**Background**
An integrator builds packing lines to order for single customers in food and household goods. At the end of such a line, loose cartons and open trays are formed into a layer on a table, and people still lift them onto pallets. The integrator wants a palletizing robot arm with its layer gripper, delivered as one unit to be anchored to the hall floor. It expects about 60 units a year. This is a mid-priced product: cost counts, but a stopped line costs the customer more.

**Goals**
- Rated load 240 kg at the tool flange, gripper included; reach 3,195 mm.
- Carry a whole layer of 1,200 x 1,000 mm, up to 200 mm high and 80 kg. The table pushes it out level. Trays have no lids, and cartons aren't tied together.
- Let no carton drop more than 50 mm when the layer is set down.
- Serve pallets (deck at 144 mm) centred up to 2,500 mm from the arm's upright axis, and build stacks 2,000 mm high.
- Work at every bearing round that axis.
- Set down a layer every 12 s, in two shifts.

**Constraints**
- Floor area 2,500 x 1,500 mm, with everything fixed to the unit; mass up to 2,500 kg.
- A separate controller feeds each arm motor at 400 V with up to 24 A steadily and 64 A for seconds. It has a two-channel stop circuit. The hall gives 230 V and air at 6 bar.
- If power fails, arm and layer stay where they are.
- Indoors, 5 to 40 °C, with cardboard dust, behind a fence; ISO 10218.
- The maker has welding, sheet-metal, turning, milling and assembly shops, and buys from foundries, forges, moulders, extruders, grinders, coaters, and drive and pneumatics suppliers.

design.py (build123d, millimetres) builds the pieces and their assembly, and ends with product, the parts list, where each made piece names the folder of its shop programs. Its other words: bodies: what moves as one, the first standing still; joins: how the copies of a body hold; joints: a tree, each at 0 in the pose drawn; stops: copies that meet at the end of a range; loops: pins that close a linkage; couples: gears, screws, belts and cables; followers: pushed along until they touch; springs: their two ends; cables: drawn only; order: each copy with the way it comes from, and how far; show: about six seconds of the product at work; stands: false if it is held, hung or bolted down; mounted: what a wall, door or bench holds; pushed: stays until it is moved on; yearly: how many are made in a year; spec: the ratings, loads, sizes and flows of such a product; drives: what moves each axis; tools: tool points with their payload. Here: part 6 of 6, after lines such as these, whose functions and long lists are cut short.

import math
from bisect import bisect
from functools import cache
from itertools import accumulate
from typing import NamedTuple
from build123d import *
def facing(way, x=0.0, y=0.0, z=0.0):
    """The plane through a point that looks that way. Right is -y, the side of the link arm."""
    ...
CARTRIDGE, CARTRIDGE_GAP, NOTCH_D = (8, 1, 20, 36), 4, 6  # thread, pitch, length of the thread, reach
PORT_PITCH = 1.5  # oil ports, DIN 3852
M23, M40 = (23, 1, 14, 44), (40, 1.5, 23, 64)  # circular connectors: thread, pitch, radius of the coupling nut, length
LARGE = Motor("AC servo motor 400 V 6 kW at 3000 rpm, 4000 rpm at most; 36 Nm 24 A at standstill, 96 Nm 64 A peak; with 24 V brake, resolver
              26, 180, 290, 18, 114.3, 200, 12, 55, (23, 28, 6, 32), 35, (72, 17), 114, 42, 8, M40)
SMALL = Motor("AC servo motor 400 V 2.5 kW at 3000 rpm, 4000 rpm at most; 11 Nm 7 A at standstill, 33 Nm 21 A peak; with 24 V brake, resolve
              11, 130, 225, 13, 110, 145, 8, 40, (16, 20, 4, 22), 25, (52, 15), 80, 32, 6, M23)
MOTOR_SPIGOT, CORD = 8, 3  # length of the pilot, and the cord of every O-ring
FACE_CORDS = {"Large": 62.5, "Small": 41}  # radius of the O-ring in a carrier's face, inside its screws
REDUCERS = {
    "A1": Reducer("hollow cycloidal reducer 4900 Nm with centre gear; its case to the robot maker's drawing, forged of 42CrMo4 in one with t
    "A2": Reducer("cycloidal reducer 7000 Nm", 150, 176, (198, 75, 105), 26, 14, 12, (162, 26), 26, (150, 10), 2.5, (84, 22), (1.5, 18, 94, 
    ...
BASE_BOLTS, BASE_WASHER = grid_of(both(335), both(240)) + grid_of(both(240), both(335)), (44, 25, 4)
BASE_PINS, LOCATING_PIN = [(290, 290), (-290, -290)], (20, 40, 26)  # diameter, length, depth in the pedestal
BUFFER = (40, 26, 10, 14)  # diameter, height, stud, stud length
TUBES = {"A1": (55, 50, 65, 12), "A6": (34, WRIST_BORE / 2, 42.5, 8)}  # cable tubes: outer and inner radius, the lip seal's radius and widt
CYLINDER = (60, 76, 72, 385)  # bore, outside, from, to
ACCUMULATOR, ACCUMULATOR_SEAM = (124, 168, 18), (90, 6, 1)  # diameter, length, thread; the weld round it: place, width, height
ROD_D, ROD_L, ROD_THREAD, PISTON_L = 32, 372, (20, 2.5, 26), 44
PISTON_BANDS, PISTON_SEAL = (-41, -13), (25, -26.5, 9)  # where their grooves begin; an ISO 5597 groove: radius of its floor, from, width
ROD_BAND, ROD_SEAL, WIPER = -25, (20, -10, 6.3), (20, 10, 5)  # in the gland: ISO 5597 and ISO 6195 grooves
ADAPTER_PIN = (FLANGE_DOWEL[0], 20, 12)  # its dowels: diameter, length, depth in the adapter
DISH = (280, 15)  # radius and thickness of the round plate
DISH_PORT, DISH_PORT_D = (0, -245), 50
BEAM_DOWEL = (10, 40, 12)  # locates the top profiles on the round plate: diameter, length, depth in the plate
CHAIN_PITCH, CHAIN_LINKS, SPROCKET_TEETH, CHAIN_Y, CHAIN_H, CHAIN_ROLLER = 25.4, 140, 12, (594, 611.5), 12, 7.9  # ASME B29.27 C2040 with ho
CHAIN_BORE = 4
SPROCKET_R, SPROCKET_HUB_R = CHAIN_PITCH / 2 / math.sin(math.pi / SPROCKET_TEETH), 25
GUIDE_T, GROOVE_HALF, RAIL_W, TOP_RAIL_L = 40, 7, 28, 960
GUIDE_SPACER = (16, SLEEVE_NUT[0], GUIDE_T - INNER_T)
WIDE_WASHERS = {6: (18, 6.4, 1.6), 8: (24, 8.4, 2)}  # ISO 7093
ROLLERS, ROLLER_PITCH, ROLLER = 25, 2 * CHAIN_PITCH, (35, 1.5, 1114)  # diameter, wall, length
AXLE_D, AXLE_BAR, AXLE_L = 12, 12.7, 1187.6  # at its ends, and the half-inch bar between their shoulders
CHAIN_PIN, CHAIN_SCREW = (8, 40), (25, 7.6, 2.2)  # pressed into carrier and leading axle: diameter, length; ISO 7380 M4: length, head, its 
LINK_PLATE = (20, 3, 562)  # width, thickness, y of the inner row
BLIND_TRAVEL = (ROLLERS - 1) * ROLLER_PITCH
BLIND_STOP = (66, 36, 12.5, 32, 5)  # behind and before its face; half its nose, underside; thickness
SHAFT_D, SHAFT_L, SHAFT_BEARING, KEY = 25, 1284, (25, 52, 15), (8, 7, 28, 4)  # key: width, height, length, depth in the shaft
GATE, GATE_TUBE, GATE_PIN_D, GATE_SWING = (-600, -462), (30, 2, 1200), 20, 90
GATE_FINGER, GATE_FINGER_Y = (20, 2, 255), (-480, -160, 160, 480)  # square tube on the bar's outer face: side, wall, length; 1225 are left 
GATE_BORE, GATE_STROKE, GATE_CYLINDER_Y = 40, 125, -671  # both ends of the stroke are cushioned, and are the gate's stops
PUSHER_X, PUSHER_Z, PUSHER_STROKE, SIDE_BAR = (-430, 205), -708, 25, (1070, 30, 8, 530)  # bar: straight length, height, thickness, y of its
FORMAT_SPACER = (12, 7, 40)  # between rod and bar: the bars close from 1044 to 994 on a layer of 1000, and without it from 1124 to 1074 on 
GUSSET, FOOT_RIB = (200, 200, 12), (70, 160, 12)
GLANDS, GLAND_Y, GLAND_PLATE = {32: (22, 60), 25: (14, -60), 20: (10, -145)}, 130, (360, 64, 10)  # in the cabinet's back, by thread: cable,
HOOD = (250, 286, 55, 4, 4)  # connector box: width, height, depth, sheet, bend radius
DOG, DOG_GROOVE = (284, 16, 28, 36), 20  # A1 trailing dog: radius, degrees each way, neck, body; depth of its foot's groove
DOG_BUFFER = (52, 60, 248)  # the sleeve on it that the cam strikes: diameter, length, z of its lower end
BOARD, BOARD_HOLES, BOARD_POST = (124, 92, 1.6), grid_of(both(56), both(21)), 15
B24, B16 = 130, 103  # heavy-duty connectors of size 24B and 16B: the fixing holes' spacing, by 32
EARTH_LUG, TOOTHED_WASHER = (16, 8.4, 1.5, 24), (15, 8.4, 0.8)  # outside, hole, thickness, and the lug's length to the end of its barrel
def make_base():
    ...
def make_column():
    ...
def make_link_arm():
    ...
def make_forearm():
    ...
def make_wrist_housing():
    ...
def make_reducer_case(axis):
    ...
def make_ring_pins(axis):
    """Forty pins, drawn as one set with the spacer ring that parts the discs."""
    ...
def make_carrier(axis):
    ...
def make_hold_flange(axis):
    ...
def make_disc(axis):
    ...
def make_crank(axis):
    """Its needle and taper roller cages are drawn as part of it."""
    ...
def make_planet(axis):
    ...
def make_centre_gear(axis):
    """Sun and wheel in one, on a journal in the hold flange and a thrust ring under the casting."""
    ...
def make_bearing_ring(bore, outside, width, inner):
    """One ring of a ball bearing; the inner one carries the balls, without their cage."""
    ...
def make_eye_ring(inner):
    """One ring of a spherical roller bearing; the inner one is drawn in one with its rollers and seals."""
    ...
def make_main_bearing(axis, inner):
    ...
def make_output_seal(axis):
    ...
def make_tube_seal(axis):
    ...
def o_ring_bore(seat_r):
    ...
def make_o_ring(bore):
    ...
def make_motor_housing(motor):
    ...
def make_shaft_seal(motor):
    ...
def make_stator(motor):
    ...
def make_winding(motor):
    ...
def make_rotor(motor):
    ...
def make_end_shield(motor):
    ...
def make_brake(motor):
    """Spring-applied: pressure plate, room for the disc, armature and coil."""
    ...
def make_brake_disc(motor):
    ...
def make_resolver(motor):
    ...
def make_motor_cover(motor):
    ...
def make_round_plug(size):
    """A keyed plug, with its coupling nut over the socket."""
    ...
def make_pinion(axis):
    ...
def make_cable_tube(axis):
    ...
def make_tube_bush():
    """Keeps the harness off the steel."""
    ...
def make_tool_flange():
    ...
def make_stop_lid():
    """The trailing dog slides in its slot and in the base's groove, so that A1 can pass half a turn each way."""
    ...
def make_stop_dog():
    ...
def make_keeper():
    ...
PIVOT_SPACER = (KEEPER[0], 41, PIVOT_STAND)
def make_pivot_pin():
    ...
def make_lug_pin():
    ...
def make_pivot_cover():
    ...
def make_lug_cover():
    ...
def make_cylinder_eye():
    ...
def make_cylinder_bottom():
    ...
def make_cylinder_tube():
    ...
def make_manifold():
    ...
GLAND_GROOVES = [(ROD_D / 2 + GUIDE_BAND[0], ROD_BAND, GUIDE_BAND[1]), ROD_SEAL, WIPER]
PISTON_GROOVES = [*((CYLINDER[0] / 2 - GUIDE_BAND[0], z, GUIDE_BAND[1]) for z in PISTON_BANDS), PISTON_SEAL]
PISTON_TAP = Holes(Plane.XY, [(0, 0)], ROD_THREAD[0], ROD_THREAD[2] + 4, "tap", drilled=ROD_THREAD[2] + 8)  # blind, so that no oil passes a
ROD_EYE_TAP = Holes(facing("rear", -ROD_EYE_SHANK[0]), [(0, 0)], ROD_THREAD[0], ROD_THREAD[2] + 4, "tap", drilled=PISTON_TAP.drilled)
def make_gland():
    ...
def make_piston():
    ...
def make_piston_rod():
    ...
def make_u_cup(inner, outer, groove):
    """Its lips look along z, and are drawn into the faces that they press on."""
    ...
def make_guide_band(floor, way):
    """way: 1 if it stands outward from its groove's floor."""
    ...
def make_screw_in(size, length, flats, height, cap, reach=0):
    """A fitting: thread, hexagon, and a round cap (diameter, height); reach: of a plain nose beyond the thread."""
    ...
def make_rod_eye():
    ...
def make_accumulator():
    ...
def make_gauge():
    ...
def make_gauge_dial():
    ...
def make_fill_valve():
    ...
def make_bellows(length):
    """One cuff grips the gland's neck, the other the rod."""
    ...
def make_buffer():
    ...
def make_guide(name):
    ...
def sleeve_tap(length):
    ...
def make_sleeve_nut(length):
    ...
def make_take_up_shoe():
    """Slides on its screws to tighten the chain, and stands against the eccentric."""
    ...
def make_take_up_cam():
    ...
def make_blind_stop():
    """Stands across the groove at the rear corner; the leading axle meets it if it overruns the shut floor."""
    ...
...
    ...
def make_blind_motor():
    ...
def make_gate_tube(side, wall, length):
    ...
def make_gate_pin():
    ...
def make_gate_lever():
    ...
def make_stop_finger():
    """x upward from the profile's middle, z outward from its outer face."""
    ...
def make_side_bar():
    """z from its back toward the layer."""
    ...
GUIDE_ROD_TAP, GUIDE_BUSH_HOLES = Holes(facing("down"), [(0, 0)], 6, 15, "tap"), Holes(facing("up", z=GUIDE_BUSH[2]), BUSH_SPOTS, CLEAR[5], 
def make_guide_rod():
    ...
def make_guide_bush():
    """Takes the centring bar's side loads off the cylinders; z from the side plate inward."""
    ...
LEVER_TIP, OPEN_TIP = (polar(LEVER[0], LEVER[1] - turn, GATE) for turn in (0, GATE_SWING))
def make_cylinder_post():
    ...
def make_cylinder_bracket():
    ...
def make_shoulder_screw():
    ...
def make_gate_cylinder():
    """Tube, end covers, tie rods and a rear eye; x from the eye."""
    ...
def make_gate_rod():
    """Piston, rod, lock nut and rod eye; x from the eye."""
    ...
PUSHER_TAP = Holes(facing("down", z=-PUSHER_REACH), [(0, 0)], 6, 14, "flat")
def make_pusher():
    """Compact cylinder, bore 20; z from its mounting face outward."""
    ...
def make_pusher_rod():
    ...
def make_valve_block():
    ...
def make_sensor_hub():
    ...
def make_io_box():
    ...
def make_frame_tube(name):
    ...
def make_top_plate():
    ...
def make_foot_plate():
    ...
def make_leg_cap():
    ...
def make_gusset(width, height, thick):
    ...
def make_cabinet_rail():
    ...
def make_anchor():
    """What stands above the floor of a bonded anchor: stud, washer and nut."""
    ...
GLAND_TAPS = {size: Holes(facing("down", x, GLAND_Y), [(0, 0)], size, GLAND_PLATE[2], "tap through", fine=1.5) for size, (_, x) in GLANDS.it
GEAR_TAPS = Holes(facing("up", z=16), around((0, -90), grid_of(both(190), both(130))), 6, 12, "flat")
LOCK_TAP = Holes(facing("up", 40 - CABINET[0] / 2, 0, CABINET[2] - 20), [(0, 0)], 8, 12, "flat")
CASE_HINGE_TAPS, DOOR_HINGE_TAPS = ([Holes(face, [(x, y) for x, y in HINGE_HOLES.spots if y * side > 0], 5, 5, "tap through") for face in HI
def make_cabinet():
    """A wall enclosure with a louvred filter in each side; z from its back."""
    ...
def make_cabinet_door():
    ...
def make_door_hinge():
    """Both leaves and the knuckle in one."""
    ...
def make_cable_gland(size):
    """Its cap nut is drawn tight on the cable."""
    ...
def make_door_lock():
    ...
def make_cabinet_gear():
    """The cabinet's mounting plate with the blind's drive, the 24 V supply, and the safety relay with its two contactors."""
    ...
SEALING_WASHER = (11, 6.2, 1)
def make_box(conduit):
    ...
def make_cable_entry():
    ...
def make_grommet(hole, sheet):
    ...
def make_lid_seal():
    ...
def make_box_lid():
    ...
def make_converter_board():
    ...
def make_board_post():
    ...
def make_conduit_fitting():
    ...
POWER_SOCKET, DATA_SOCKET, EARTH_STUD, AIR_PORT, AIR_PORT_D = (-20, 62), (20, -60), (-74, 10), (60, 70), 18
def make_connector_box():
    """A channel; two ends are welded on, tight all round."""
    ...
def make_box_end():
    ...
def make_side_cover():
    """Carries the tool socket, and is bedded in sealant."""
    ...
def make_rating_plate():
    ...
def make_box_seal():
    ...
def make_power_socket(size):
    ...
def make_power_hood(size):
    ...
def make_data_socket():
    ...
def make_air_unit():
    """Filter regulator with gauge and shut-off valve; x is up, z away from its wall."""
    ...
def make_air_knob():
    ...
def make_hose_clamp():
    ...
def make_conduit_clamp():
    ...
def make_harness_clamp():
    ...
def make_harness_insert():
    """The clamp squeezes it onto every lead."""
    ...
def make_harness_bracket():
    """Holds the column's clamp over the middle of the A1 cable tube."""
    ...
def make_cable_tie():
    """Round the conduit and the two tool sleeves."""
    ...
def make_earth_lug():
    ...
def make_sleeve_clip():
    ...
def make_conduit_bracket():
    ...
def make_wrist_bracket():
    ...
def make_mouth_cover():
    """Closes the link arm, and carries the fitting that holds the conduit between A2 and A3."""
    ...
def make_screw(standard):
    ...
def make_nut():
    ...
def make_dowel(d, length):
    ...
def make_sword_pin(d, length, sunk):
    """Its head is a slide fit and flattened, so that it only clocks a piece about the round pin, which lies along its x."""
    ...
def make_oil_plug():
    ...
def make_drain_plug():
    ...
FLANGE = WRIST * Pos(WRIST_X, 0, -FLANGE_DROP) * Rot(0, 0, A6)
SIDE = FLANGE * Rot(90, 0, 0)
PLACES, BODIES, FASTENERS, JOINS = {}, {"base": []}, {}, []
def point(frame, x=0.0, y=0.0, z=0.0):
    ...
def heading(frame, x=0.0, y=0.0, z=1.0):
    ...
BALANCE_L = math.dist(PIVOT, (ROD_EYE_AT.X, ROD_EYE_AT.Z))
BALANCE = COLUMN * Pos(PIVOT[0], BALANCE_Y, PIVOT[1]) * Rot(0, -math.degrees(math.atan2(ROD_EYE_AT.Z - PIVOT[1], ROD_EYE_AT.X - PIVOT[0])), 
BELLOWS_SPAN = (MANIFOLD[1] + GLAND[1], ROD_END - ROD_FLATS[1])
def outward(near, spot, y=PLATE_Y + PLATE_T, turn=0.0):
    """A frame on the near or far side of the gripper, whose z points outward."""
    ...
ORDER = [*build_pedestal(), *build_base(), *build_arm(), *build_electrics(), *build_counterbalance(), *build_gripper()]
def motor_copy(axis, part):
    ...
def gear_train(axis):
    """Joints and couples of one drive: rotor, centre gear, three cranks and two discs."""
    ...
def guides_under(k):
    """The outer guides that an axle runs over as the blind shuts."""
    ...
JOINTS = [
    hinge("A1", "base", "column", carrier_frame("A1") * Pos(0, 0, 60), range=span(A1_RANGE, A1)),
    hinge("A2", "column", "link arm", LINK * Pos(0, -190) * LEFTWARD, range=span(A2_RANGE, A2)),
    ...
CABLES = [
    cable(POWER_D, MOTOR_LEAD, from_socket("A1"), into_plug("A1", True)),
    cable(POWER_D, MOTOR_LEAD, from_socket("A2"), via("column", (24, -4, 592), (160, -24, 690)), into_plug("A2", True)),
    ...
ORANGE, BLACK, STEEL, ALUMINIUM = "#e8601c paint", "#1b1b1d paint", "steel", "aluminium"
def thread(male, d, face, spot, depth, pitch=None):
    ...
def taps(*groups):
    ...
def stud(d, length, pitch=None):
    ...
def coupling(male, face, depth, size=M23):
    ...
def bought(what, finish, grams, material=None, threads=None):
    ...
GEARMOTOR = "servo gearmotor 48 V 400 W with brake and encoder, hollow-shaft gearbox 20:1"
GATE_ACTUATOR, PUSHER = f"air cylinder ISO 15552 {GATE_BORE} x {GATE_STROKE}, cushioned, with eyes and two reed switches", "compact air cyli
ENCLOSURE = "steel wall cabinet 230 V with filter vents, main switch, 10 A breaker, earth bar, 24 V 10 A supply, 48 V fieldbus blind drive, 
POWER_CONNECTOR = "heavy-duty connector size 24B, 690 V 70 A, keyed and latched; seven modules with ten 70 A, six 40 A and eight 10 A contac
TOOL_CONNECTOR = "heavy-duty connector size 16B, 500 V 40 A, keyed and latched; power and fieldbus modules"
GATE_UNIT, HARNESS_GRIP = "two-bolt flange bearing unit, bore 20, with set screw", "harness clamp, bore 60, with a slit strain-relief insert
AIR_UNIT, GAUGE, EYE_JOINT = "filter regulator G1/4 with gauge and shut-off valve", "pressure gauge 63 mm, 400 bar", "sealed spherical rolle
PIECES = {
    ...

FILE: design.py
    **{f"{axis} O-ring": {"bought": f"ORING {o_ring_bore(gear.spigot_r)}x{CORD}"} for axis, gear in REDUCERS.items()},
    **{f"{name} O-ring": {"bought": f"ORING {bore}x{CORD}"} for name, bore in (("Large motor", o_ring_bore(LARGE.pilot_d / 2)), ("Small motor", o_ring_bore(SMALL.pilot_d / 2)), ("Gland", o_ring_bore(CYLINDER[0] / 2)))},  # the last of polyurethane, 90 Shore
    "Piston seal": bought("polyurethane piston U-seal 60 x 50 x 8, 400 bar", "#2f6fb5 plastic", 7, "TPU"), "Rod seal": bought("polyurethane rod U-seal 32 x 40 x 6, 400 bar", "#2f6fb5 plastic", 3, "TPU"),
    "Wiper": bought("polyurethane rod wiper seal 32 x 40 x 4.5", "#2f6fb5 plastic", 2, "TPU"),
    **{name: bought("guide band of bronze-filled PTFE, 9.5 x 1.5, cut from the coil", "#6b5a45 plastic", grams, "PTFE") | {"flexible": True} for name, grams in (("Piston band", 8), ("Rod band", 5))},
    "Bursting disc": bought("bursting disc in a screw plug M12x1.5, 280 bar", "zinc steel", 45, threads=stud(12, 11, PORT_PITCH)),
    "Grease nipple": bought("grease nipple DIN 71412 M6 with cap", "yellow plastic", 4, threads=stud(6, 5.5)),
    "Gauge cartridge": bought("mastering gauge cartridge M8x1 with sprung pin and cap", STEEL, 22, threads=stud(CARTRIDGE[0], CARTRIDGE[2], CARTRIDGE[1])),
    "Drain plug": bought("magnetic taper plug DIN 906 M12x1.5", "blackened steel", 7, threads=stud(12, 10, PORT_PITCH)),
    "Dog buffer": bought("polyurethane buffer sleeve 52 x 36 x 60", "#e9e6dc plastic", 80, "TPU"),
    **{f"{size} carrier O-ring": {"bought": f"ORING {2 * radius - CORD:g}x{CORD}"} for size, radius in FACE_CORDS.items()},
    **{f"{axis} tube seal": bought(f"radial shaft seal {2 * r:g} x {2 * seat_r:g} x {width}", "black rubber", 40, "rubber FKM") for axis, (r, _, seat_r, width) in TUBES.items()},
    **{name: {"bought": standard} for name, standard in FASTENERS.items()},
    "Earth nut": {"bought": "ISO4032 M8"}, "Locating pin": {"bought": "ISO2338 20x40"}, "Sword pin": bought("hardened diamond locating pin 20 m6 x 40", STEEL, 80), "Flange dowel": {"bought": "ISO2338 10x20"},
    "Adapter sword pin": bought("hardened diamond locating pin 10 m6 x 20", STEEL, 10),
    "Beam dowel": {"bought": "ISO2338 10x40"}, "Base washer": {"bought": "ISO7089 M24"}, "Earth lug": bought("ring cable lug for M8 and 10 mm2", "zinc steel", 6, "copper"),
    "Toothed washer": bought("toothed contact washer DIN 6798 A for M8", "zinc steel", 0.7), "Rating plate": bought("self-adhesive aluminium rating plate 94 x 66", ALUMINIUM, 17),
    **{f"Wide washer M{d}": bought(f"wide washer ISO 7093 for M{d}", "zinc steel", grams) for d, grams in ((6, 2.8), (8, 6.2))},
    **{name: bought(f"knurled sleeve nut M6, 10 x {length}", "zinc steel", length // 2, threads=taps(sleeve_tap(length))) for name, length in (("Sleeve nut", GUIDE_T), ("Long sleeve nut", GUIDE_T + BLIND_STOP[-1]))},
    "Cross pin": bought("hardened dowel pin ISO 8734 6 m6 x 40", STEEL, 9, "bearing steel 100Cr6"), "Chain pin": bought("hardened dowel pin ISO 8734 8 m6 x 40", STEEL, 16, "bearing steel 100Cr6"),
    "Chain screw": bought("button head screw ISO 7380 M4x25, 10.9", "blackened steel", 2.8, threads=stud(CHAIN_BORE, CHAIN_SCREW[0])),
    "Link bush": bought("self-lubricating flanged plain bearing 12 x 14 x 3", "#d8c86a plastic", 0.4, "acetal (POM)"),
    "Guide rod": bought("hardened and ground shaft 12 x 100, tapped M6", "chrome", 85, threads=taps(GUIDE_ROD_TAP)), "Guide bush": bought("flanged linear plain bearing for a 12 shaft, polymer-lined", ALUMINIUM, 38),
    "Axle ring": bought("press-on retaining ring 12 x 20 x 3", "zinc steel", 4.5),
    "Shaft bearing inner ring": {"bought": "BEARING 6205"}, "Shaft bearing outer ring": {"bought": "BEARING 6205"},
    "Eye bearing inner ring": bought(EYE_JOINT, STEEL, 350), "Eye bearing outer ring": bought(EYE_JOINT, STEEL, 220),
    "Anchor": bought("bonded floor anchor M20 with nut and washer", "zinc steel", 250), "Oil plug": bought("magnetic screw plug M12x1.5 with sealing ring", "blackened steel", 18, threads=stud(12, 11, PORT_PITCH)),
    "Gallery plug": bought("screw plug M12x1.5 with captive seal, 400 bar", "zinc steel", 18, threads=stud(12, 11, PORT_PITCH)),
    "Buffer": bought("polyurethane stop buffer 40 x 26, M10", "#e9e6dc plastic", 50, "TPU", stud(*BUFFER[2:])),
    "Accumulator": bought("nitrogen diaphragm accumulator 0.95 l, 330 bar", BLACK, 4200, threads=stud(ACCUMULATOR[2], 16, PORT_PITCH)),
    "Gauge": bought(GAUGE, "stainless steel", 200, threads=stud(12, 12, PORT_PITCH)), "Gauge dial": bought(GAUGE, "white paint", 10),
    "Fill valve": bought("oil filling valve with cap, 400 bar", "yellow plastic", 60, threads=stud(12, 12, PORT_PITCH)), "Bellows": bought("rod bellows 72 mm", "black rubber", 120, "rubber NBR"),
    "Round plug": bought("keyed circular plug M23, 630 V 30 A", "zinc steel", 110, threads=[coupling(False, Plane.XY, 12)]),
    "Motor plug": bought("keyed circular plug M40, 630 V 70 A", "zinc steel", 320, threads=[coupling(False, Plane.XY, 12, M40)]),
    "Power socket": bought(POWER_CONNECTOR, "#b9bcbd paint", 420), "Power hood": bought(POWER_CONNECTOR, "#b9bcbd paint", 540),
    "Tool socket": bought(TOOL_CONNECTOR, "#b9bcbd paint", 260), "Tool hood": bought(TOOL_CONNECTOR, "#b9bcbd paint", 380),
    "Box seal": bought("self-adhesive closed-cell foam strip 10 x 3", "black rubber", 5, "foam"),
    "Data socket": bought("flange socket M23, data and 24 V", "zinc steel", 70, threads=[coupling(True, facing("up", z=26), 13)]),
    "Air unit": bought(AIR_UNIT, "#b5ad94 paint", 750), "Air knob": bought(AIR_UNIT, "red plastic", 20),
    "Cabinet": bought(ENCLOSURE, "#c4c7bd paint", 16000, threads=taps(GEAR_TAPS, LOCK_TAP, *GLAND_TAPS.values(), *CASE_HINGE_TAPS)),
    "Cabinet door": bought(ENCLOSURE, "#c4c7bd paint", 5500, threads=taps(*DOOR_HINGE_TAPS)), "Cabinet gear": bought(ENCLOSURE, "zinc steel", 6000),
    **{f"Cable gland M{size}": bought(f"cable gland M{size}x1.5 with strain relief, IP68, for a {d} mm cable", "grey plastic", size - 10, "PA6", stud(size, GLAND_PLATE[2], 1.5)) for size, (d, _) in GLANDS.items()},
    "Door hinge": bought("screw-on cabinet hinge 50 x 36", BLACK, 80, "zinc"), "Door lock": bought("captive screw lock M8 for cabinet doors", "zinc steel", 35, threads=stud(8, 30)),
    "Sleeve clip": bought("pipe clip 28 mm with M8 stud", "zinc steel", 45, threads=stud(8, 9)), "Conduit fitting": bought("flanged conduit fitting NW 48 with sealing insert", "black plastic", 70, "PA6"),
    "Cable entry": bought("split cable entry grommet for a 55 hole", "black rubber", 12, "rubber EPDM"), "Lid seal": bought("closed-cell foam cord 3 x 3", "black rubber", 1, "foam"),
    **{f"{name} grommet": bought(f"cable grommet for a {hole} hole", "black rubber", grams, "rubber EPDM") for name, hole, grams in (("Drum", DISH_PORT_D, 9), ("Hose", AIR_PORT_D, 1.5))},
    "Harness clamp": bought(HARNESS_GRIP, "black plastic", 110, "PA6"), "Harness insert": bought(HARNESS_GRIP, "black rubber", 65, "rubber EPDM"),
    "Tube bush": bought("push-in cable protection bush for a 100 bore", "black plastic", 75, "PA6"), "Cable tie": bought("cable tie 5 x 300", "white plastic", 2, "PA6") | {"flexible": True},
    "Sealing washer": bought("bonded sealing washer for M6", "zinc steel", 0.5),
    "Board post": bought(f"hexagon spacer M3 x {BOARD_POST}, male and female", "brass", 3, threads=stud(3, 4.5) + [thread(False, 3, facing("up", z=BOARD_POST), (0, 0), 8)]),
    "Hose clamp": bought("twin hose clamp, 25 mm", "black plastic", 70, "PA6"), "Conduit clamp": bought("conduit clamp NW 48", "black plastic", 110, "PA6"),
    "Slot nut M6": bought("T-slot nut, slot 8, M6", "zinc steel", 12, threads=[thread(False, 6, facing("up", z=-1), (0, 0), 10)]),
    "Roller bearing": bought("plain end bush for conveyor rollers, 32 x 12.7", "grey plastic", 16, "PA6"), "Chain": bought(f"double-pitch hollow-pin chain C2040HP, {CHAIN_LINKS} links with connecting link", "blackened steel", 1650),
    "Sprocket": bought("sprocket C2040, 12 teeth, bore 25 with keyway", STEEL, 720, threads=taps(SPROCKET_GRUB._replace(depth=9))), "Key": bought("parallel key DIN 6885 A 8 x 7 x 28", STEEL, 11),
    "Blind gearbox": bought(GEARMOTOR, "#27408f paint", 5200, threads=taps(GEARBOX_TAPS)), "Blind motor": bought(GEARMOTOR, BLACK, 3200), "Gearbox sleeve": bought(GEARMOTOR, STEEL, 900),
    "Gate bearing": bought(GATE_UNIT, "blackened steel", 130), "Gate bearing ring": bought(GATE_UNIT, STEEL, 80, threads=taps(GATE_GRUB._replace(depth=6))), "Shoulder screw": bought("shoulder screw ISO 7379 12 x 16, M10", "blackened steel", 40, threads=stud(10, 14)),
    "Gate cylinder": bought(GATE_ACTUATOR, ALUMINIUM, 1150), "Gate rod": bought(GATE_ACTUATOR, "chrome", 520),
    "Centring cylinder": bought(PUSHER, ALUMINIUM, 160), "Centring rod": bought(PUSHER, "chrome", 70, threads=taps(PUSHER_TAP)),
    "Valve block": bought("a 5/2 and a 3/2 solenoid valve 24 V 1 W on a sub-base with pressure switch", "#cfc8b4 paint", 420), "Sensor hub": bought("sensor distribution box 24 V, 4 x M12", "#a88a2c plastic", 200),
    "Gripper box": bought("fieldbus I/O box 24 V with terminals", "#dcdcd6 paint", 2200),
}
ROD_ENDS = [Plane.XY, facing("down", z=ROD_L)]
PIECES["Piston rod"]["threads"] = [thread(True, ROD_THREAD[0], end, (0, 0), ROD_THREAD[2]) for end in ROD_ENDS]
PIECES["Piston"]["threads"] = taps(PISTON_TAP)
PIECES["Rod eye"]["threads"] = taps(ROD_EYE_TAP)


def arm_pose(a1, a2, a3, a6):
    """A5 always keeps the flange level."""
    return {"A1": a1, "A2": a2, "A3": a3, "A5": -a2 - a3, "A6": a6}


if __name__ == "__main__":
    assembly = Compound(children=[
        *[at * make_foot_plate() for at in PLACES["Foot plate"]],  # Foot plate
        *[at * make_frame_tube("Leg") for at in PLACES["Leg"]],  # Leg
        *[at * make_leg_cap() for at in PLACES["Leg cap"]],  # Leg cap
        *[at * make_frame_tube("Side beam") for at in PLACES["Side beam"]],  # Side beam
        *[at * make_frame_tube("Cross beam") for at in PLACES["Cross beam"]],  # Cross beam
        *[at * make_gusset(*GUSSET) for at in PLACES["Gusset"]],  # Gusset
        *[at * make_gusset(*FOOT_RIB) for at in PLACES["Foot rib"]],  # Foot rib
        *[at * make_cabinet_rail() for at in PLACES["Cabinet rail"]],  # Cabinet rail
        PLACES["Top plate"][0] * make_top_plate(),  # Top plate-1
        *[at * make_anchor() for at in PLACES["Anchor"]],  # Anchor
        PLACES["Cabinet"][0] * make_cabinet(),  # Cabinet-1
        PLACES["Cabinet gear"][0] * make_cabinet_gear(),  # Cabinet gear-1
        *[at * make_screw("ISO4762 M8x10") for at in PLACES["Screw M8x10"]],  # Screw M8x10
        PLACES["Cable gland M32"][0] * make_cable_gland(32),  # Cable gland M32-1
        PLACES["Cable gland M25"][0] * make_cable_gland(25),  # Cable gland M25-1
        PLACES["Cable gland M20"][0] * make_cable_gland(20),  # Cable gland M20-1
        *[at * make_door_hinge() for at in PLACES["Door hinge"]],  # Door hinge
        PLACES["Cabinet door"][0] * make_cabinet_door(),  # Cabinet door-1
        PLACES["Door lock"][0] * make_door_lock(),  # Door lock-1
        *[at * make_screw("ISO4762 M6x10") for at in PLACES["Screw M6x10"]],  # Screw M6x10
        PLACES["Locating pin"][0] * make_dowel(*LOCATING_PIN[:2]),  # Locating pin-1
        PLACES["Sword pin"][0] * make_sword_pin(*LOCATING_PIN),  # Sword pin-1
        PLACES["Connector box"][0] * make_connector_box(),  # Connector box-1
        *[at * make_box_end() for at in PLACES["Box end"]],  # Box end
        PLACES["Box seal"][0] * make_box_seal(),  # Box seal-1
        PLACES["Power socket"][0] * make_power_socket(B24),  # Power socket-1
        PLACES["Tool socket"][0] * make_power_socket(B16),  # Tool socket-1
        *[at * make_screw("ISO4762 M4x8") for at in PLACES["Screw M4x8"]],  # Screw M4x8
        PLACES["Data socket"][0] * make_data_socket(),  # Data socket-1
        PLACES["Bolt M8x20"][0] * make_screw("ISO4017 M8x20"),  # Bolt M8x20-1
        PLACES["Bolt M8x25"][0] * make_screw("ISO4017 M8x25"),  # Bolt M8x25-1
        *[at * make_nut() for at in PLACES["Earth nut"]],  # Earth nut
        *[at * make_sleeve(*TOOTHED_WASHER) for at in PLACES["Toothed washer"]],  # Toothed washer
        PLACES["Side cover"][0] * make_side_cover(),  # Side cover-1
        PLACES["Air unit"][0] * make_air_unit(),  # Air unit-1
        PLACES["Air knob"][0] * make_air_knob(),  # Air knob-1
        PLACES["Hose grommet"][0] * make_grommet(AIR_PORT_D, HOOD[3]),  # Hose grommet-1
        *[at * make_sleeve(*BOX_SPACER) for at in PLACES["Box spacer"]],  # Box spacer
        PLACES["Stop lid"][0] * make_stop_lid(),  # Stop lid-1
        PLACES["Stop dog"][0] * make_stop_dog(),  # Stop dog-1
        PLACES["Dog buffer"][0] * make_sleeve(DOG_BUFFER[0], DOG[3] - 0.6, DOG_BUFFER[1]),  # Dog buffer-1
        *[at * make_keeper() for at in PLACES["Keeper"]],  # Keeper
        *[at * make_screw("ISO4762 M8x20") for at in PLACES["Screw M8x20"]],  # Screw M8x20
        PLACES["Base"][0] * make_base(),  # Base-1
        PLACES["A1 cable tube"][0] * make_cable_tube("A1"),  # A1 cable tube-1
        *[at * make_tube_bush() for at in PLACES["Tube bush"]],  # Tube bush
        *[at * make_harness_clamp() for at in PLACES["Harness clamp"]],  # Harness clamp
        *[at * make_harness_insert() for at in PLACES["Harness insert"]],  # Harness insert
        PLACES["Harness bracket"][0] * make_harness_bracket(),  # Harness bracket-1
        *[at * make_screw("ISO4762 M6x80") for at in PLACES["Screw M6x80"]],  # Screw M6x80
        PLACES["Column"][0] * make_column(),  # Column-1
        PLACES["Rating plate"][0] * make_rating_plate(),  # Rating plate-1
        PLACES["A1 tube seal"][0] * make_tube_seal("A1"),  # A1 tube seal-1
        *[at * make_buffer() for at in PLACES["Buffer"]],  # Buffer
        PLACES["A1 reducer case"][0] * make_reducer_case("A1"),  # A1 reducer case-1
        PLACES["A1 ring pins"][0] * make_ring_pins("A1"),  # A1 ring pins-1
        PLACES["A1 output seal"][0] * make_output_seal("A1"),  # A1 output seal-1
        *[at * make_main_bearing("A1", False) for at in PLACES["A1 main bearing outer ring"]],  # A1 main bearing outer ring
        *[at * make_main_bearing("A1", True) for at in PLACES["A1 main bearing inner ring"]],  # A1 main bearing inner ring
        PLACES["A1 carrier"][0] * make_carrier("A1"),  # A1 carrier-1
        PLACES["A1 hold flange"][0] * make_hold_flange("A1"),  # A1 hold flange-1
        *[at * make_crank("A1") for at in PLACES["A1 crank"]],  # A1 crank
        *[at * make_planet("A1") for at in PLACES["A1 planet gear"]],  # A1 planet gear
        *[at * make_disc("A1") for at in PLACES["A1 cycloidal disc"]],  # A1 cycloidal disc
        PLACES["A1 centre gear"][0] * make_centre_gear("A1"),  # A1 centre gear-1
        PLACES["A1 O-ring"][0] * make_o_ring(o_ring_bore(REDUCERS["A1"].spigot_r)),  # A1 O-ring-1
        *[at * make_o_ring(2 * FACE_CORDS["Large"] - CORD) for at in PLACES["Large carrier O-ring"]],  # Large carrier O-ring
        *[at * make_screw("ISO4762 M16x70") for at in PLACES["Screw M16x70"]],  # Screw M16x70
        *[at * make_oil_plug() for at in PLACES["Oil plug"]],  # Oil plug
        *[at * make_drain_plug() for at in PLACES["Drain plug"]],  # Drain plug
        *[at * make_screw_in(CARTRIDGE[0], CARTRIDGE[2], 11, 4, (12, 10), CARTRIDGE[3]) for at in PLACES["Gauge cartridge"]],  # Gauge cartridge
        *[at * make_sleeve(*BASE_WASHER) for at in PLACES["Base washer"]],  # Base washer
        *[at * make_screw("ISO4762 M16x55") for at in PLACES["Screw M16x55"]],  # Screw M16x55
        *[at * make_screw("ISO4017 M24x60") for at in PLACES["Bolt M24x60"]],  # Bolt M24x60
        *[at * make_screw("ISO4017 M16x40") for at in PLACES["Bolt M16x40"]],  # Bolt M16x40
        *[at * make_screw("ISO4762 M6x65") for at in PLACES["Screw M6x65"]],  # Screw M6x65
        PLACES["Power hood"][0] * make_power_hood(B24),  # Power hood-1
        PLACES["Tool hood"][0] * make_power_hood(B16),  # Tool hood-1
        *[at * make_round_plug(M23) for at in PLACES["Round plug"]],  # Round plug
        *[at * make_round_plug(M40) for at in PLACES["Motor plug"]],  # Motor plug
        PLACES["Link arm"][0] * make_link_arm(),  # Link arm-1
        PLACES["A2 reducer case"][0] * make_reducer_case("A2"),  # A2 reducer case-1
        PLACES["A2 ring pins"][0] * make_ring_pins("A2"),  # A2 ring pins-1
        PLACES["A2 output seal"][0] * make_output_seal("A2"),  # A2 output seal-1
        *[at * make_main_bearing("A2", False) for at in PLACES["A2 main bearing outer ring"]],  # A2 main bearing outer ring
        *[at * make_main_bearing("A2", True) for at in PLACES["A2 main bearing inner ring"]],  # A2 main bearing inner ring
        PLACES["A2 carrier"][0] * make_carrier("A2"),  # A2 carrier-1
        PLACES["A2 hold flange"][0] * make_hold_flange("A2"),  # A2 hold flange-1
        *[at * make_crank("A2") for at in PLACES["A2 crank"]],  # A2 crank
        *[at * make_planet("A2") for at in PLACES["A2 planet gear"]],  # A2 planet gear
        *[at * make_disc("A2") for at in PLACES["A2 cycloidal disc"]],  # A2 cycloidal disc
        PLACES["A2 O-ring"][0] * make_o_ring(o_ring_bore(REDUCERS["A2"].spigot_r)),  # A2 O-ring-1
        *[at * make_screw("ISO4762 M12x50") for at in PLACES["Screw M12x50"]],  # Screw M12x50
        *[at * make_screw("ISO4762 M16x65") for at in PLACES["Screw M16x65"]],  # Screw M16x65
        PLACES["Forearm"][0] * make_forearm(),  # Forearm-1
        PLACES["A3 reducer case"][0] * make_reducer_case("A3"),  # A3 reducer case-1
        PLACES["A3 ring pins"][0] * make_ring_pins("A3"),  # A3 ring pins-1
        PLACES["A3 output seal"][0] * make_output_seal("A3"),  # A3 output seal-1
        *[at * make_main_bearing("A3", False) for at in PLACES["A3 main bearing outer ring"]],  # A3 main bearing outer ring
        *[at * make_main_bearing("A3", True) for at in PLACES["A3 main bearing inner ring"]],  # A3 main bearing inner ring
        PLACES["A3 carrier"][0] * make_carrier("A3"),  # A3 carrier-1
        PLACES["A3 hold flange"][0] * make_hold_flange("A3"),  # A3 hold flange-1
        *[at * make_crank("A3") for at in PLACES["A3 crank"]],  # A3 crank
        *[at * make_planet("A3") for at in PLACES["A3 planet gear"]],  # A3 planet gear
        *[at * make_disc("A3") for at in PLACES["A3 cycloidal disc"]],  # A3 cycloidal disc
        PLACES["A3 O-ring"][0] * make_o_ring(o_ring_bore(REDUCERS["A3"].spigot_r)),  # A3 O-ring-1
        *[at * make_o_ring(2 * FACE_CORDS["Small"] - CORD) for at in PLACES["Small carrier O-ring"]],  # Small carrier O-ring
        *[at * make_screw("ISO4762 M10x50") for at in PLACES["Screw M10x50"]],  # Screw M10x50
        PLACES["A5 reducer case"][0] * make_reducer_case("A5"),  # A5 reducer case-1
        PLACES["A5 ring pins"][0] * make_ring_pins("A5"),  # A5 ring pins-1
        PLACES["A5 output seal"][0] * make_output_seal("A5"),  # A5 output seal-1
        *[at * make_main_bearing("A5", False) for at in PLACES["A5 main bearing outer ring"]],  # A5 main bearing outer ring
        *[at * make_main_bearing("A5", True) for at in PLACES["A5 main bearing inner ring"]],  # A5 main bearing inner ring
        PLACES["A5 carrier"][0] * make_carrier("A5"),  # A5 carrier-1
        PLACES["A5 hold flange"][0] * make_hold_flange("A5"),  # A5 hold flange-1
        *[at * make_crank("A5") for at in PLACES["A5 crank"]],  # A5 crank
        *[at * make_planet("A5") for at in PLACES["A5 planet gear"]],  # A5 planet gear
        *[at * make_disc("A5") for at in PLACES["A5 cycloidal disc"]],  # A5 cycloidal disc
        PLACES["A5 O-ring"][0] * make_o_ring(o_ring_bore(REDUCERS["A5"].spigot_r)),  # A5 O-ring-1
        *[at * make_screw("ISO4762 M8x40") for at in PLACES["Screw M8x40"]],  # Screw M8x40
        PLACES["Tool flange"][0] * make_tool_flange(),  # Tool flange-1
        PLACES["A6 cable tube"][0] * make_cable_tube("A6"),  # A6 cable tube-1
        PLACES["A6 reducer case"][0] * make_reducer_case("A6"),  # A6 reducer case-1
        PLACES["A6 ring pins"][0] * make_ring_pins("A6"),  # A6 ring pins-1
        PLACES["A6 output seal"][0] * make_output_seal("A6"),  # A6 output seal-1
        *[at * make_main_bearing("A6", False) for at in PLACES["A6 main bearing outer ring"]],  # A6 main bearing outer ring
        *[at * make_main_bearing("A6", True) for at in PLACES["A6 main bearing inner ring"]],  # A6 main bearing inner ring
        PLACES["A6 carrier"][0] * make_carrier("A6"),  # A6 carrier-1
        PLACES["A6 hold flange"][0] * make_hold_flange("A6"),  # A6 hold flange-1
        *[at * make_crank("A6") for at in PLACES["A6 crank"]],  # A6 crank
        *[at * make_planet("A6") for at in PLACES["A6 planet gear"]],  # A6 planet gear
        *[at * make_disc("A6") for at in PLACES["A6 cycloidal disc"]],  # A6 cycloidal disc
        PLACES["A6 centre gear"][0] * make_centre_gear("A6"),  # A6 centre gear-1
        PLACES["A6 O-ring"][0] * make_o_ring(o_ring_bore(REDUCERS["A6"].spigot_r)),  # A6 O-ring-1
        PLACES["Wrist housing"][0] * make_wrist_housing(),  # Wrist housing-1
        PLACES["A6 tube seal"][0] * make_tube_seal("A6"),  # A6 tube seal-1
        *[at * make_screw("ISO4762 M12x55") for at in PLACES["Screw M12x55"]],  # Screw M12x55
        *[at * make_screw("ISO4762 M10x45") for at in PLACES["Screw M10x45"]],  # Screw M10x45
        *[at * make_motor_housing(LARGE) for at in PLACES["Large motor housing"]],  # Large motor housing
        *[at * make_stator(LARGE) for at in PLACES["Large motor stator"]],  # Large motor stator
        *[at * make_winding(LARGE) for at in PLACES["Large motor winding"]],  # Large motor winding
        *[at * make_end_shield(LARGE) for at in PLACES["Large motor end shield"]],  # Large motor end shield
        *[at * make_brake(LARGE) for at in PLACES["Large motor brake"]],  # Large motor brake
        *[at * make_resolver(LARGE) for at in PLACES["Large motor resolver"]],  # Large motor resolver
        *[at * make_motor_cover(LARGE) for at in PLACES["Large motor cover"]],  # Large motor cover
        *[at * make_shaft_seal(LARGE) for at in PLACES["Large motor shaft seal"]],  # Large motor shaft seal
        *[at * make_bearing_ring(LARGE.journal_d, *LARGE.bearing, False) for at in PLACES["Large motor bearing outer ring"]],  # Large motor bearing outer ring
        *[at * make_bearing_ring(LARGE.journal_d, *LARGE.bearing, True) for at in PLACES["Large motor bearing inner ring"]],  # Large motor bearing inner ring
        *[at * make_rotor(LARGE) for at in PLACES["Large motor rotor"]],  # Large motor rotor
        *[at * make_brake_disc(LARGE) for at in PLACES["Large motor brake disc"]],  # Large motor brake disc
        *[at * make_o_ring(o_ring_bore(LARGE.pilot_d / 2)) for at in PLACES["Large motor O-ring"]],  # Large motor O-ring
        PLACES["A1 pinion"][0] * make_pinion("A1"),  # A1 pinion-1
        PLACES["Screw M8x45"][0] * make_screw("ISO4762 M8x45"),  # Screw M8x45-1
        *[at * make_screw("ISO4026 M5x6") for at in PLACES["Set screw M5x6"]],  # Set screw M5x6
        *[at * make_screw("ISO4762 M12x40") for at in PLACES["Screw M12x40"]],  # Screw M12x40
        PLACES["A2 pinion"][0] * make_pinion("A2"),  # A2 pinion-1
        PLACES["A3 pinion"][0] * make_pinion("A3"),  # A3 pinion-1
        *[at * make_motor_housing(SMALL) for at in PLACES["Small motor housing"]],  # Small motor housing
        *[at * make_stator(SMALL) for at in PLACES["Small motor stator"]],  # Small motor stator
        *[at * make_winding(SMALL) for at in PLACES["Small motor winding"]],  # Small motor winding
        *[at * make_end_shield(SMALL) for at in PLACES["Small motor end shield"]],  # Small motor end shield
        *[at * make_brake(SMALL) for at in PLACES["Small motor brake"]],  # Small motor brake
        *[at * make_resolver(SMALL) for at in PLACES["Small motor resolver"]],  # Small motor resolver
        *[at * make_motor_cover(SMALL) for at in PLACES["Small motor cover"]],  # Small motor cover
        *[at * make_shaft_seal(SMALL) for at in PLACES["Small motor shaft seal"]],  # Small motor shaft seal
        *[at * make_bearing_ring(SMALL.journal_d, *SMALL.bearing, False) for at in PLACES["Small motor bearing outer ring"]],  # Small motor bearing outer ring
        *[at * make_bearing_ring(SMALL.journal_d, *SMALL.bearing, True) for at in PLACES["Small motor bearing inner ring"]],  # Small motor bearing inner ring
        *[at * make_rotor(SMALL) for at in PLACES["Small motor rotor"]],  # Small motor rotor
        *[at * make_brake_disc(SMALL) for at in PLACES["Small motor brake disc"]],  # Small motor brake disc
        *[at * make_o_ring(o_ring_bore(SMALL.pilot_d / 2)) for at in PLACES["Small motor O-ring"]],  # Small motor O-ring
        PLACES["A5 pinion"][0] * make_pinion("A5"),  # A5 pinion-1
        *[at * make_screw("ISO4762 M8x25") for at in PLACES["Screw M8x25"]],  # Screw M8x25
        PLACES["A6 pinion"][0] * make_pinion("A6"),  # A6 pinion-1
        PLACES["Junction box"][0] * make_box(True),  # Junction box-1
        *[at * make_cable_entry() for at in PLACES["Cable entry"]],  # Cable entry

        *[at * make_sleeve(*SEALING_WASHER) for at in PLACES["Sealing washer"]],  # Sealing washer
        *[at * make_screw("ISO4762 M6x16") for at in PLACES["Screw M6x16"]],  # Screw M6x16
        *[at * make_board_post() for at in PLACES["Board post"]],  # Board post
        *[at * make_screw("ISO4762 M3x6") for at in PLACES["Screw M3x6"]],  # Screw M3x6
        *[at * make_lid_seal() for at in PLACES["Lid seal"]],  # Lid seal
        *[at * make_box_lid() for at in PLACES["Box lid"]],  # Box lid
        *[at * make_screw("ISO4762 M4x10") for at in PLACES["Screw M4x10"]],  # Screw M4x10
        PLACES["Converter box"][0] * make_box(False),  # Converter box-1
        PLACES["Converter board"][0] * make_converter_board(),  # Converter board-1
        *[at * make_conduit_fitting() for at in PLACES["Conduit fitting"]],  # Conduit fitting
        *[at * make_screw("ISO4762 M5x10") for at in PLACES["Screw M5x10"]],  # Screw M5x10
        PLACES["Conduit bracket"][0] * make_conduit_bracket(),  # Conduit bracket-1
        *[at * make_screw("ISO4762 M10x20") for at in PLACES["Screw M10x20"]],  # Screw M10x20
        PLACES["Wrist bracket"][0] * make_wrist_bracket(),  # Wrist bracket-1
        PLACES["Mouth cover"][0] * make_mouth_cover(),  # Mouth cover-1
        *[at * make_earth_lug() for at in PLACES["Earth lug"]],  # Earth lug
        *[at * make_cable_tie() for at in PLACES["Cable tie"]],  # Cable tie
        *[at * make_sleeve_clip() for at in PLACES["Sleeve clip"]],  # Sleeve clip
        *[at * make_conduit_clamp() for at in PLACES["Conduit clamp"]],  # Conduit clamp
        *[at * make_screw("ISO4762 M6x70") for at in PLACES["Screw M6x70"]],  # Screw M6x70
        *[at * make_screw("ISO4762 M6x75") for at in PLACES["Screw M6x75"]],  # Screw M6x75
        *[at * make_hose_clamp() for at in PLACES["Hose clamp"]],  # Hose clamp
        *[at * make_screw("ISO4762 M6x50") for at in PLACES["Screw M6x50"]],  # Screw M6x50
        *[at * make_screw("ISO4762 M6x45") for at in PLACES["Screw M6x45"]],  # Screw M6x45
        PLACES["Piston rod"][0] * make_piston_rod(),  # Piston rod-1
        PLACES["Piston"][0] * make_piston(),  # Piston-1
        PLACES["Piston seal"][0] * make_u_cup(PISTON_SEAL[0], CYLINDER[0] / 2, PISTON_SEAL[2]),  # Piston seal-1
        *[at * make_guide_band(PISTON_GROOVES[0][0], 1) for at in PLACES["Piston band"]],  # Piston band
        PLACES["Gland"][0] * make_gland(),  # Gland-1
        PLACES["Gland O-ring"][0] * make_o_ring(o_ring_bore(CYLINDER[0] / 2)),  # Gland O-ring-1
        PLACES["Rod seal"][0] * make_u_cup(ROD_D / 2, ROD_SEAL[0], ROD_SEAL[2]),  # Rod seal-1
        PLACES["Wiper"][0] * make_u_cup(ROD_D / 2, WIPER[0], WIPER[2]),  # Wiper-1
        PLACES["Rod band"][0] * make_guide_band(GLAND_GROOVES[0][0], -1),  # Rod band-1
        PLACES["Cylinder tube"][0] * make_cylinder_tube(),  # Cylinder tube-1
        PLACES["Cylinder bottom"][0] * make_cylinder_bottom(),  # Cylinder bottom-1
        PLACES["Cylinder eye"][0] * make_cylinder_eye(),  # Cylinder eye-1
        PLACES["Manifold"][0] * make_manifold(),  # Manifold-1
        *[at * make_screw("ISO4762 M6x20") for at in PLACES["Screw M6x20"]],  # Screw M6x20
        PLACES["Bellows"][0] * make_bellows(BELLOWS_SPAN[1] - BELLOWS_SPAN[0]),  # Bellows-1
        PLACES["Rod eye"][0] * make_rod_eye(),  # Rod eye-1
        PLACES["Gallery plug"][0] * make_oil_plug(),  # Gallery plug-1
        PLACES["Bursting disc"][0] * make_screw_in(12, 11, 19, 10, (16, 8)),  # Bursting disc-1
        *[at * make_screw_in(6, 5.5, 7, 4, (11, 10)) for at in PLACES["Grease nipple"]],  # Grease nipple
        *[at * make_accumulator() for at in PLACES["Accumulator"]],  # Accumulator
        PLACES["Gauge"][0] * make_gauge(),  # Gauge-1
        PLACES["Gauge dial"][0] * make_gauge_dial(),  # Gauge dial-1
        PLACES["Fill valve"][0] * make_fill_valve(),  # Fill valve-1
        *[at * make_eye_ring(False) for at in PLACES["Eye bearing outer ring"]],  # Eye bearing outer ring
        *[at * make_eye_ring(True) for at in PLACES["Eye bearing inner ring"]],  # Eye bearing inner ring
        PLACES["Pivot spacer"][0] * make_sleeve(*PIVOT_SPACER),  # Pivot spacer-1
        PLACES["Pivot pin"][0] * make_pivot_pin(),  # Pivot pin-1
        PLACES["Pivot cover"][0] * make_pivot_cover(),  # Pivot cover-1
        *[at * make_screw("ISO4762 M8x130") for at in PLACES["Screw M8x130"]],  # Screw M8x130
        PLACES["Lug pin"][0] * make_lug_pin(),  # Lug pin-1
        PLACES["Lug cover"][0] * make_lug_cover(),  # Lug cover-1
        *[at * make_screw("ISO4762 M8x16") for at in PLACES["Screw M8x16"]],  # Screw M8x16
        *[at * make_beam(40) for at in PLACES["Cross profile"]],  # Cross profile
        *[at * make_slot_nut(6) for at in PLACES["Slot nut M6"]],  # Slot nut M6
        *[at * make_stop_finger() for at in PLACES["Stop finger"]],  # Stop finger
        PLACES["Gate bar"][0] * make_gate_tube(*GATE_TUBE),  # Gate bar-1
        *[at * make_gate_pin() for at in PLACES["Gate pin"]],  # Gate pin
        *[at * make_gate_tube(*GATE_FINGER) for at in PLACES["Gate finger"]],  # Gate finger
        *[at * make_chain_shaft() for at in PLACES["Chain shaft"]],  # Chain shaft
        PLACES["Blind gearbox"][0] * make_gearbox(),  # Blind gearbox-1
        PLACES["Blind motor"][0] * make_blind_motor(),  # Blind motor-1
        PLACES["Gearbox sleeve"][0] * make_gearbox_sleeve(),  # Gearbox sleeve-1
        *[at * make_key() for at in PLACES["Key"]],  # Key
        *[at * make_sprocket() for at in PLACES["Sprocket"]],  # Sprocket
        *[at * make_screw("ISO4026 M6x8") for at in PLACES["Set screw M6x8"]],  # Set screw M6x8
        *[at * make_sleeve(*SPROCKET_SPACER) for at in PLACES["Sprocket spacer"]],  # Sprocket spacer
        *[at * make_sleeve(*GUIDE_SPACER) for at in PLACES["Guide spacer"]],  # Guide spacer
        *[at * make_guide("Inner guide") for at in PLACES["Inner guide"]],  # Inner guide
        PLACES["Far side plate"][0] * make_side_plate(False),  # Far side plate-1
        *[at * make_gate_bearing() for at in PLACES["Gate bearing"]],  # Gate bearing
        *[at * make_gate_bearing_ring() for at in PLACES["Gate bearing ring"]],  # Gate bearing ring
        *[at * make_sleeve_nut(GUIDE_T) for at in PLACES["Sleeve nut"]],  # Sleeve nut
        *[at * make_sleeve_nut(GUIDE_T + BLIND_STOP[-1]) for at in PLACES["Long sleeve nut"]],  # Long sleeve nut
        *[at * make_screw("ISO10642 M6x25") for at in PLACES["Countersunk screw M6x25"]],  # Countersunk screw M6x25
        *[at * make_sleeve(*WIDE_WASHERS[6]) for at in PLACES["Wide washer M6"]],  # Wide washer M6
        *[at * make_guide("Corner guide") for at in PLACES["Corner guide"]],  # Corner guide
        *[at * make_guide("Corner shoe") for at in PLACES["Corner shoe"]],  # Corner shoe
        *[at * make_guide("Upper guide") for at in PLACES["Upper guide"]],  # Upper guide
        *[at * make_guide("Bottom rail") for at in PLACES["Bottom rail"]],  # Bottom rail
        *[at * make_guide("Hold-down rail") for at in PLACES["Hold-down rail"]],  # Hold-down rail
        *[at * make_guide("Top rail") for at in PLACES["Top rail"]],  # Top rail
        *[at * make_take_up_shoe() for at in PLACES["Take-up shoe"]],  # Take-up shoe
        *[at * make_screw("ISO4762 M6x30") for at in PLACES["Screw M6x30"]],  # Screw M6x30
        *[at * make_take_up_cam() for at in PLACES["Take-up cam"]],  # Take-up cam
        *[at * make_pusher() for at in PLACES["Centring cylinder"]],  # Centring cylinder
        *[at * make_pusher_rod() for at in PLACES["Centring rod"]],  # Centring rod
        *[at * make_screw("ISO4762 M5x60") for at in PLACES["Screw M5x60"]],  # Screw M5x60
        *[at * make_side_bar() for at in PLACES["Centring bar"]],  # Centring bar
        *[at * make_sleeve(*FORMAT_SPACER) for at in PLACES["Format spacer"]],  # Format spacer
        *[at * make_guide_rod() for at in PLACES["Guide rod"]],  # Guide rod
        *[at * make_guide_bush() for at in PLACES["Guide bush"]],  # Guide bush
        *[at * make_screw("ISO10642 M6x60") for at in PLACES["Countersunk screw M6x60"]],  # Countersunk screw M6x60
        *[at * make_screw("ISO10642 M6x20") for at in PLACES["Countersunk screw M6x20"]],  # Countersunk screw M6x20
        *[at * make_beam(80) for at in PLACES["Top profile"]],  # Top profile
        *[at * make_dowel(*BEAM_DOWEL[:2]) for at in PLACES["Beam dowel"]],  # Beam dowel
        *[at * make_sleeve(*WIDE_WASHERS[8]) for at in PLACES["Wide washer M8"]],  # Wide washer M8
        *[at * make_screw("ISO4762 M8x95") for at in PLACES["Screw M8x95"]],  # Screw M8x95
        *[at * make_screw("ISO4762 M8x30") for at in PLACES["Screw M8x30"]],  # Screw M8x30
        *[at * make_sleeve(*GEARBOX_POST) for at in PLACES["Gearbox post"]],  # Gearbox post
        *[at * make_screw("ISO4762 M8x80") for at in PLACES["Screw M8x80"]],  # Screw M8x80
        PLACES["Lead axle"][0] * make_lead_axle(),  # Lead axle-1
        *[at * make_roller() for at in PLACES["Roller"]],  # Roller
        *[at * make_roller_bearing() for at in PLACES["Roller bearing"]],  # Roller bearing
        *[at * make_sleeve(LINK_PLATE[0], AXLE_D, LINK_PLATE[1]) for at in PLACES["Axle ring"]],  # Axle ring
        *[at * make_dowel(*CHAIN_PIN) for at in PLACES["Chain pin"]],  # Chain pin
        *[at * make_chain_carrier() for at in PLACES["Chain carrier"]],  # Chain carrier
        *[at * make_chain_screw() for at in PLACES["Chain screw"]],  # Chain screw
        *[at * make_axle() for at in PLACES["Axle"]],  # Axle
        *[at * make_blind_link() for at in PLACES["Blind link"]],  # Blind link
        *[at * make_link_bush() for at in PLACES["Link bush"]],  # Link bush
        *[at * make_chain() for at in PLACES["Chain"]],  # Chain
        PLACES["Near side plate"][0] * make_side_plate(True),  # Near side plate-1
        *[at * make_sleeve(33.6, *SHAFT_BEARING[::2]) for at in PLACES["Shaft bearing inner ring"]],  # Shaft bearing inner ring
        *[at * make_sleeve(SHAFT_BEARING[1], 34.2, SHAFT_BEARING[2]) for at in PLACES["Shaft bearing outer ring"]],  # Shaft bearing outer ring
        *[at * make_bearing_cap() for at in PLACES["Bearing cap"]],  # Bearing cap
        *[at * make_blind_stop() for at in PLACES["Blind stop"]],  # Blind stop
        PLACES["Gate lever"][0] * make_gate_lever(),  # Gate lever-1
        PLACES["Cross pin"][0] * make_dowel(6, 40),  # Cross pin-1
        PLACES["Cylinder post"][0] * make_cylinder_post(),  # Cylinder post-1
        PLACES["Cylinder bracket"][0] * make_cylinder_bracket(),  # Cylinder bracket-1
        PLACES["Gate cylinder"][0] * make_gate_cylinder(),  # Gate cylinder-1
        PLACES["Gate rod"][0] * make_gate_rod(),  # Gate rod-1
        *[at * make_shoulder_screw() for at in PLACES["Shoulder screw"]],  # Shoulder screw
        PLACES["Valve block"][0] * make_valve_block(),  # Valve block-1
        *[at * make_screw("ISO4762 M5x16") for at in PLACES["Screw M5x16"]],  # Screw M5x16
        PLACES["Sensor hub"][0] * make_sensor_hub(),  # Sensor hub-1
        PLACES["Gripper box"][0] * make_io_box(),  # Gripper box-1
        PLACES["Adapter plate"][0] * make_adapter_plate(),  # Adapter plate-1
        PLACES["Drum grommet"][0] * make_grommet(DISH_PORT_D, DISH[1]),  # Drum grommet-1
        PLACES["Hose drum"][0] * make_hose_drum(),  # Hose drum-1
        *[at * make_screw("ISO4762 M5x12") for at in PLACES["Screw M5x12"]],  # Screw M5x12
        PLACES["Adapter"][0] * make_adapter(),  # Adapter-1
        *[at * make_dowel(*ADAPTER_PIN[:2]) for at in PLACES["Flange dowel"]],  # Flange dowel
        PLACES["Adapter sword pin"][0] * make_sword_pin(*ADAPTER_PIN),  # Adapter sword pin-1
        *[at * make_screw("ISO4762 M12x100") for at in PLACES["Screw M12x100"]],  # Screw M12x100
    ])

product = {
    "name": "Five-axis palletizing robot with layer gripper",
    "yearly": 60,  # whole cells, with this gripper and pedestal
    "pieces": PIECES,
    "bodies": BODIES,
    "joins": JOINS,
    "joints": JOINTS,
    "loops": [{"between": ["balance rod", "link arm"], "at": point(BALANCE, BALANCE_L), "axis": [0, 1, 0]},
              {"between": ["gate rod", "gate"], "at": point(outward(True, LEVER_TIP, -GATE_CYLINDER_Y)), "axis": heading(SIDE)}],
    "couples": [*(couple for axis in REDUCERS for couple in gear_train(axis)[1]),
                *({"follows": "drive shaft", "drive": "blind", "ratio": -math.degrees(1 / SPROCKET_R), "between": [f"Sprocket-{k}", f"Chain screw-{n}"], "belt": f"Chain-{k}"}
                  for k in (1, 2) for n in (2 * k - 1, 2 * k)),
                *({"follows": "idler shaft", "drive": "drive shaft", "between": [f"Sprocket-{k + 2}", f"Sprocket-{k}"], "belt": f"Chain-{k}"} for k in (1, 2))],
    "stops": [{"joint": "gate", "at": end, "between": ["Gate rod-1", "Gate cylinder-1"]} for end in (0, GATE_SWING)],
    "followers": [{"joint": "stop dog", "between": ["Stop dog-1", "A1 reducer case-1"], "pushed": True},
                  *({"joint": f"blind link {k}", "between": [f"Axle-{k}", *guides_under(k)], "toward": -1} for k in range(1, ROLLERS))],
    "drives": [*({"joint": axis, "by": [motor_copy(axis, "stator"), motor_copy(axis, "rotor")], "rated": rated, "peak": peak, "speed": speed, "brake": True}
                 for axis, rated, peak, speed in (("A1", 4900, 12000, 105), ("A2", 6400, 17500, 107), ("A3", 5000, 12500, 114), ("A5", 1030, 3000, 173), ("A6", 800, 2400, 242))),
               {"joint": "blind", "by": ["Blind gearbox-1", "Gearbox sleeve-1"], "rated": 460, "peak": 1300, "speed": 750, "brake": True},
               {"joint": "gate", "by": ["Gate cylinder-1", "Gate rod-1"], "rated": 35, "peak": 65, "speed": 180},
               *({"joint": name, "by": [f"Centring cylinder-{k}", f"Centring rod-{k}"], "rated": 340, "peak": 375, "speed": 100} for name, k in (("far bar", 1), ("near bar", 3)))],
    "tools": [{"on": "Adapter plate-1", "at": point(FLANGE, 0, 0, -620), "payload_kg": 90}],  # 240 at the flange, less the gripper's 150
    "springs": [{"copy": "Bellows-1", "from": ["balance cylinder", point(BALANCE, BELLOWS_SPAN[0])], "to": ["balance rod", point(BALANCE, BELLOWS_SPAN[1])]}],
    # Rails. The robot's controller, in a cabinet of its own, gives five servo outputs (400 V; 3 x 24 A and 2 x 7 A, at most 64 and 21 for seconds) and five brake outputs (24 V, 1.5 A each)
    # at the power socket, and 24 V 1 A with two data pairs at the data socket. The wall cabinet gives 24 V 10 A, the blind's drive (48 V, 25 A peak) and the fieldbus at the tool socket;
    # it takes 230 V and earth by the 14 mm cable from the floor, through its main switch and breaker, and the controller's fieldbus and two stop channels by the 10 mm cable beside it.
    # Motors and brakes: one unbroken lead each. A1 to A3: 70 A contacts, 16 mm leads with 6 mm2 cores for 90 C, good for 31 A with three in a bundle, M40 plugs.
    # A5 and A6: 40 A contacts, 10 mm leads with 1.5 mm2 cores, M23 plugs. The junction box gathers the arm's leads into the conduit.
    # Resolvers and thermistors: a 6 mm lead each to the converter board, which samples all five at once every 125 us, and the 6 mm data cable from there to the data socket.
    # Blind motor with brake and encoder, both valves and the reed switches: the 14 mm tool cable to the gripper box, and from there direct or by the sensor hub.
    # Air, 6 bar: the air unit, the 12 mm hose, the valve block, 6 mm tubes to the cylinders.
    # Earth, 10 mm2: from the controller to the base, and from there to the pedestal, to the connector box, and with the harness to the forearm and on to the link arm.
    # Column and wrist are earthed by the core in each motor's lead, through the motors' bare seats.
    # It works behind a fence. The cell's stop buttons and door switch act on the controller, which opens its drives' contactors and drops the brakes;
    # the stop channels trip the wall cabinet's safety relay, whose contactors cut the blind's drive and the valves' 24 V.
    "cables": CABLES,
    "order": ORDER,
    "show": [{"move": {**arm_pose(0, -3, -3, 0), "blind": BLIND_TRAVEL - 2}, "seconds": 1.7, "steady": True},  # lift off the stack and close the floor, to just short of its stop
             {"move": {**arm_pose(90, 15, 30, -90), "gate": GATE_SWING}, "seconds": 1.4},  # down to the layer table, gate open
             {"move": {"gate": 0, "near bar": PUSHER_STROKE, "far bar": PUSHER_STROKE}, "seconds": 0.8},  # shut the layer in and centre it
             {"move": arm_pose(0, 0, 0, 0), "seconds": 2.2},  # over the pallet, at no more than 3.4 m/s2 with a layer aboard
             {"move": {"near bar": 0, "far bar": 0}, "seconds": 0.3}, {"move": {"blind": 0}, "seconds": 1.7, "steady": True}],  # let go, and draw the floor from under it
    "spec": {"grams": 1000 * (1103 + 150 + 780)},
    "stands": False,
    "mounted": [name for name in BODIES["base"] if name.startswith(("Foot plate", "Anchor"))],
}
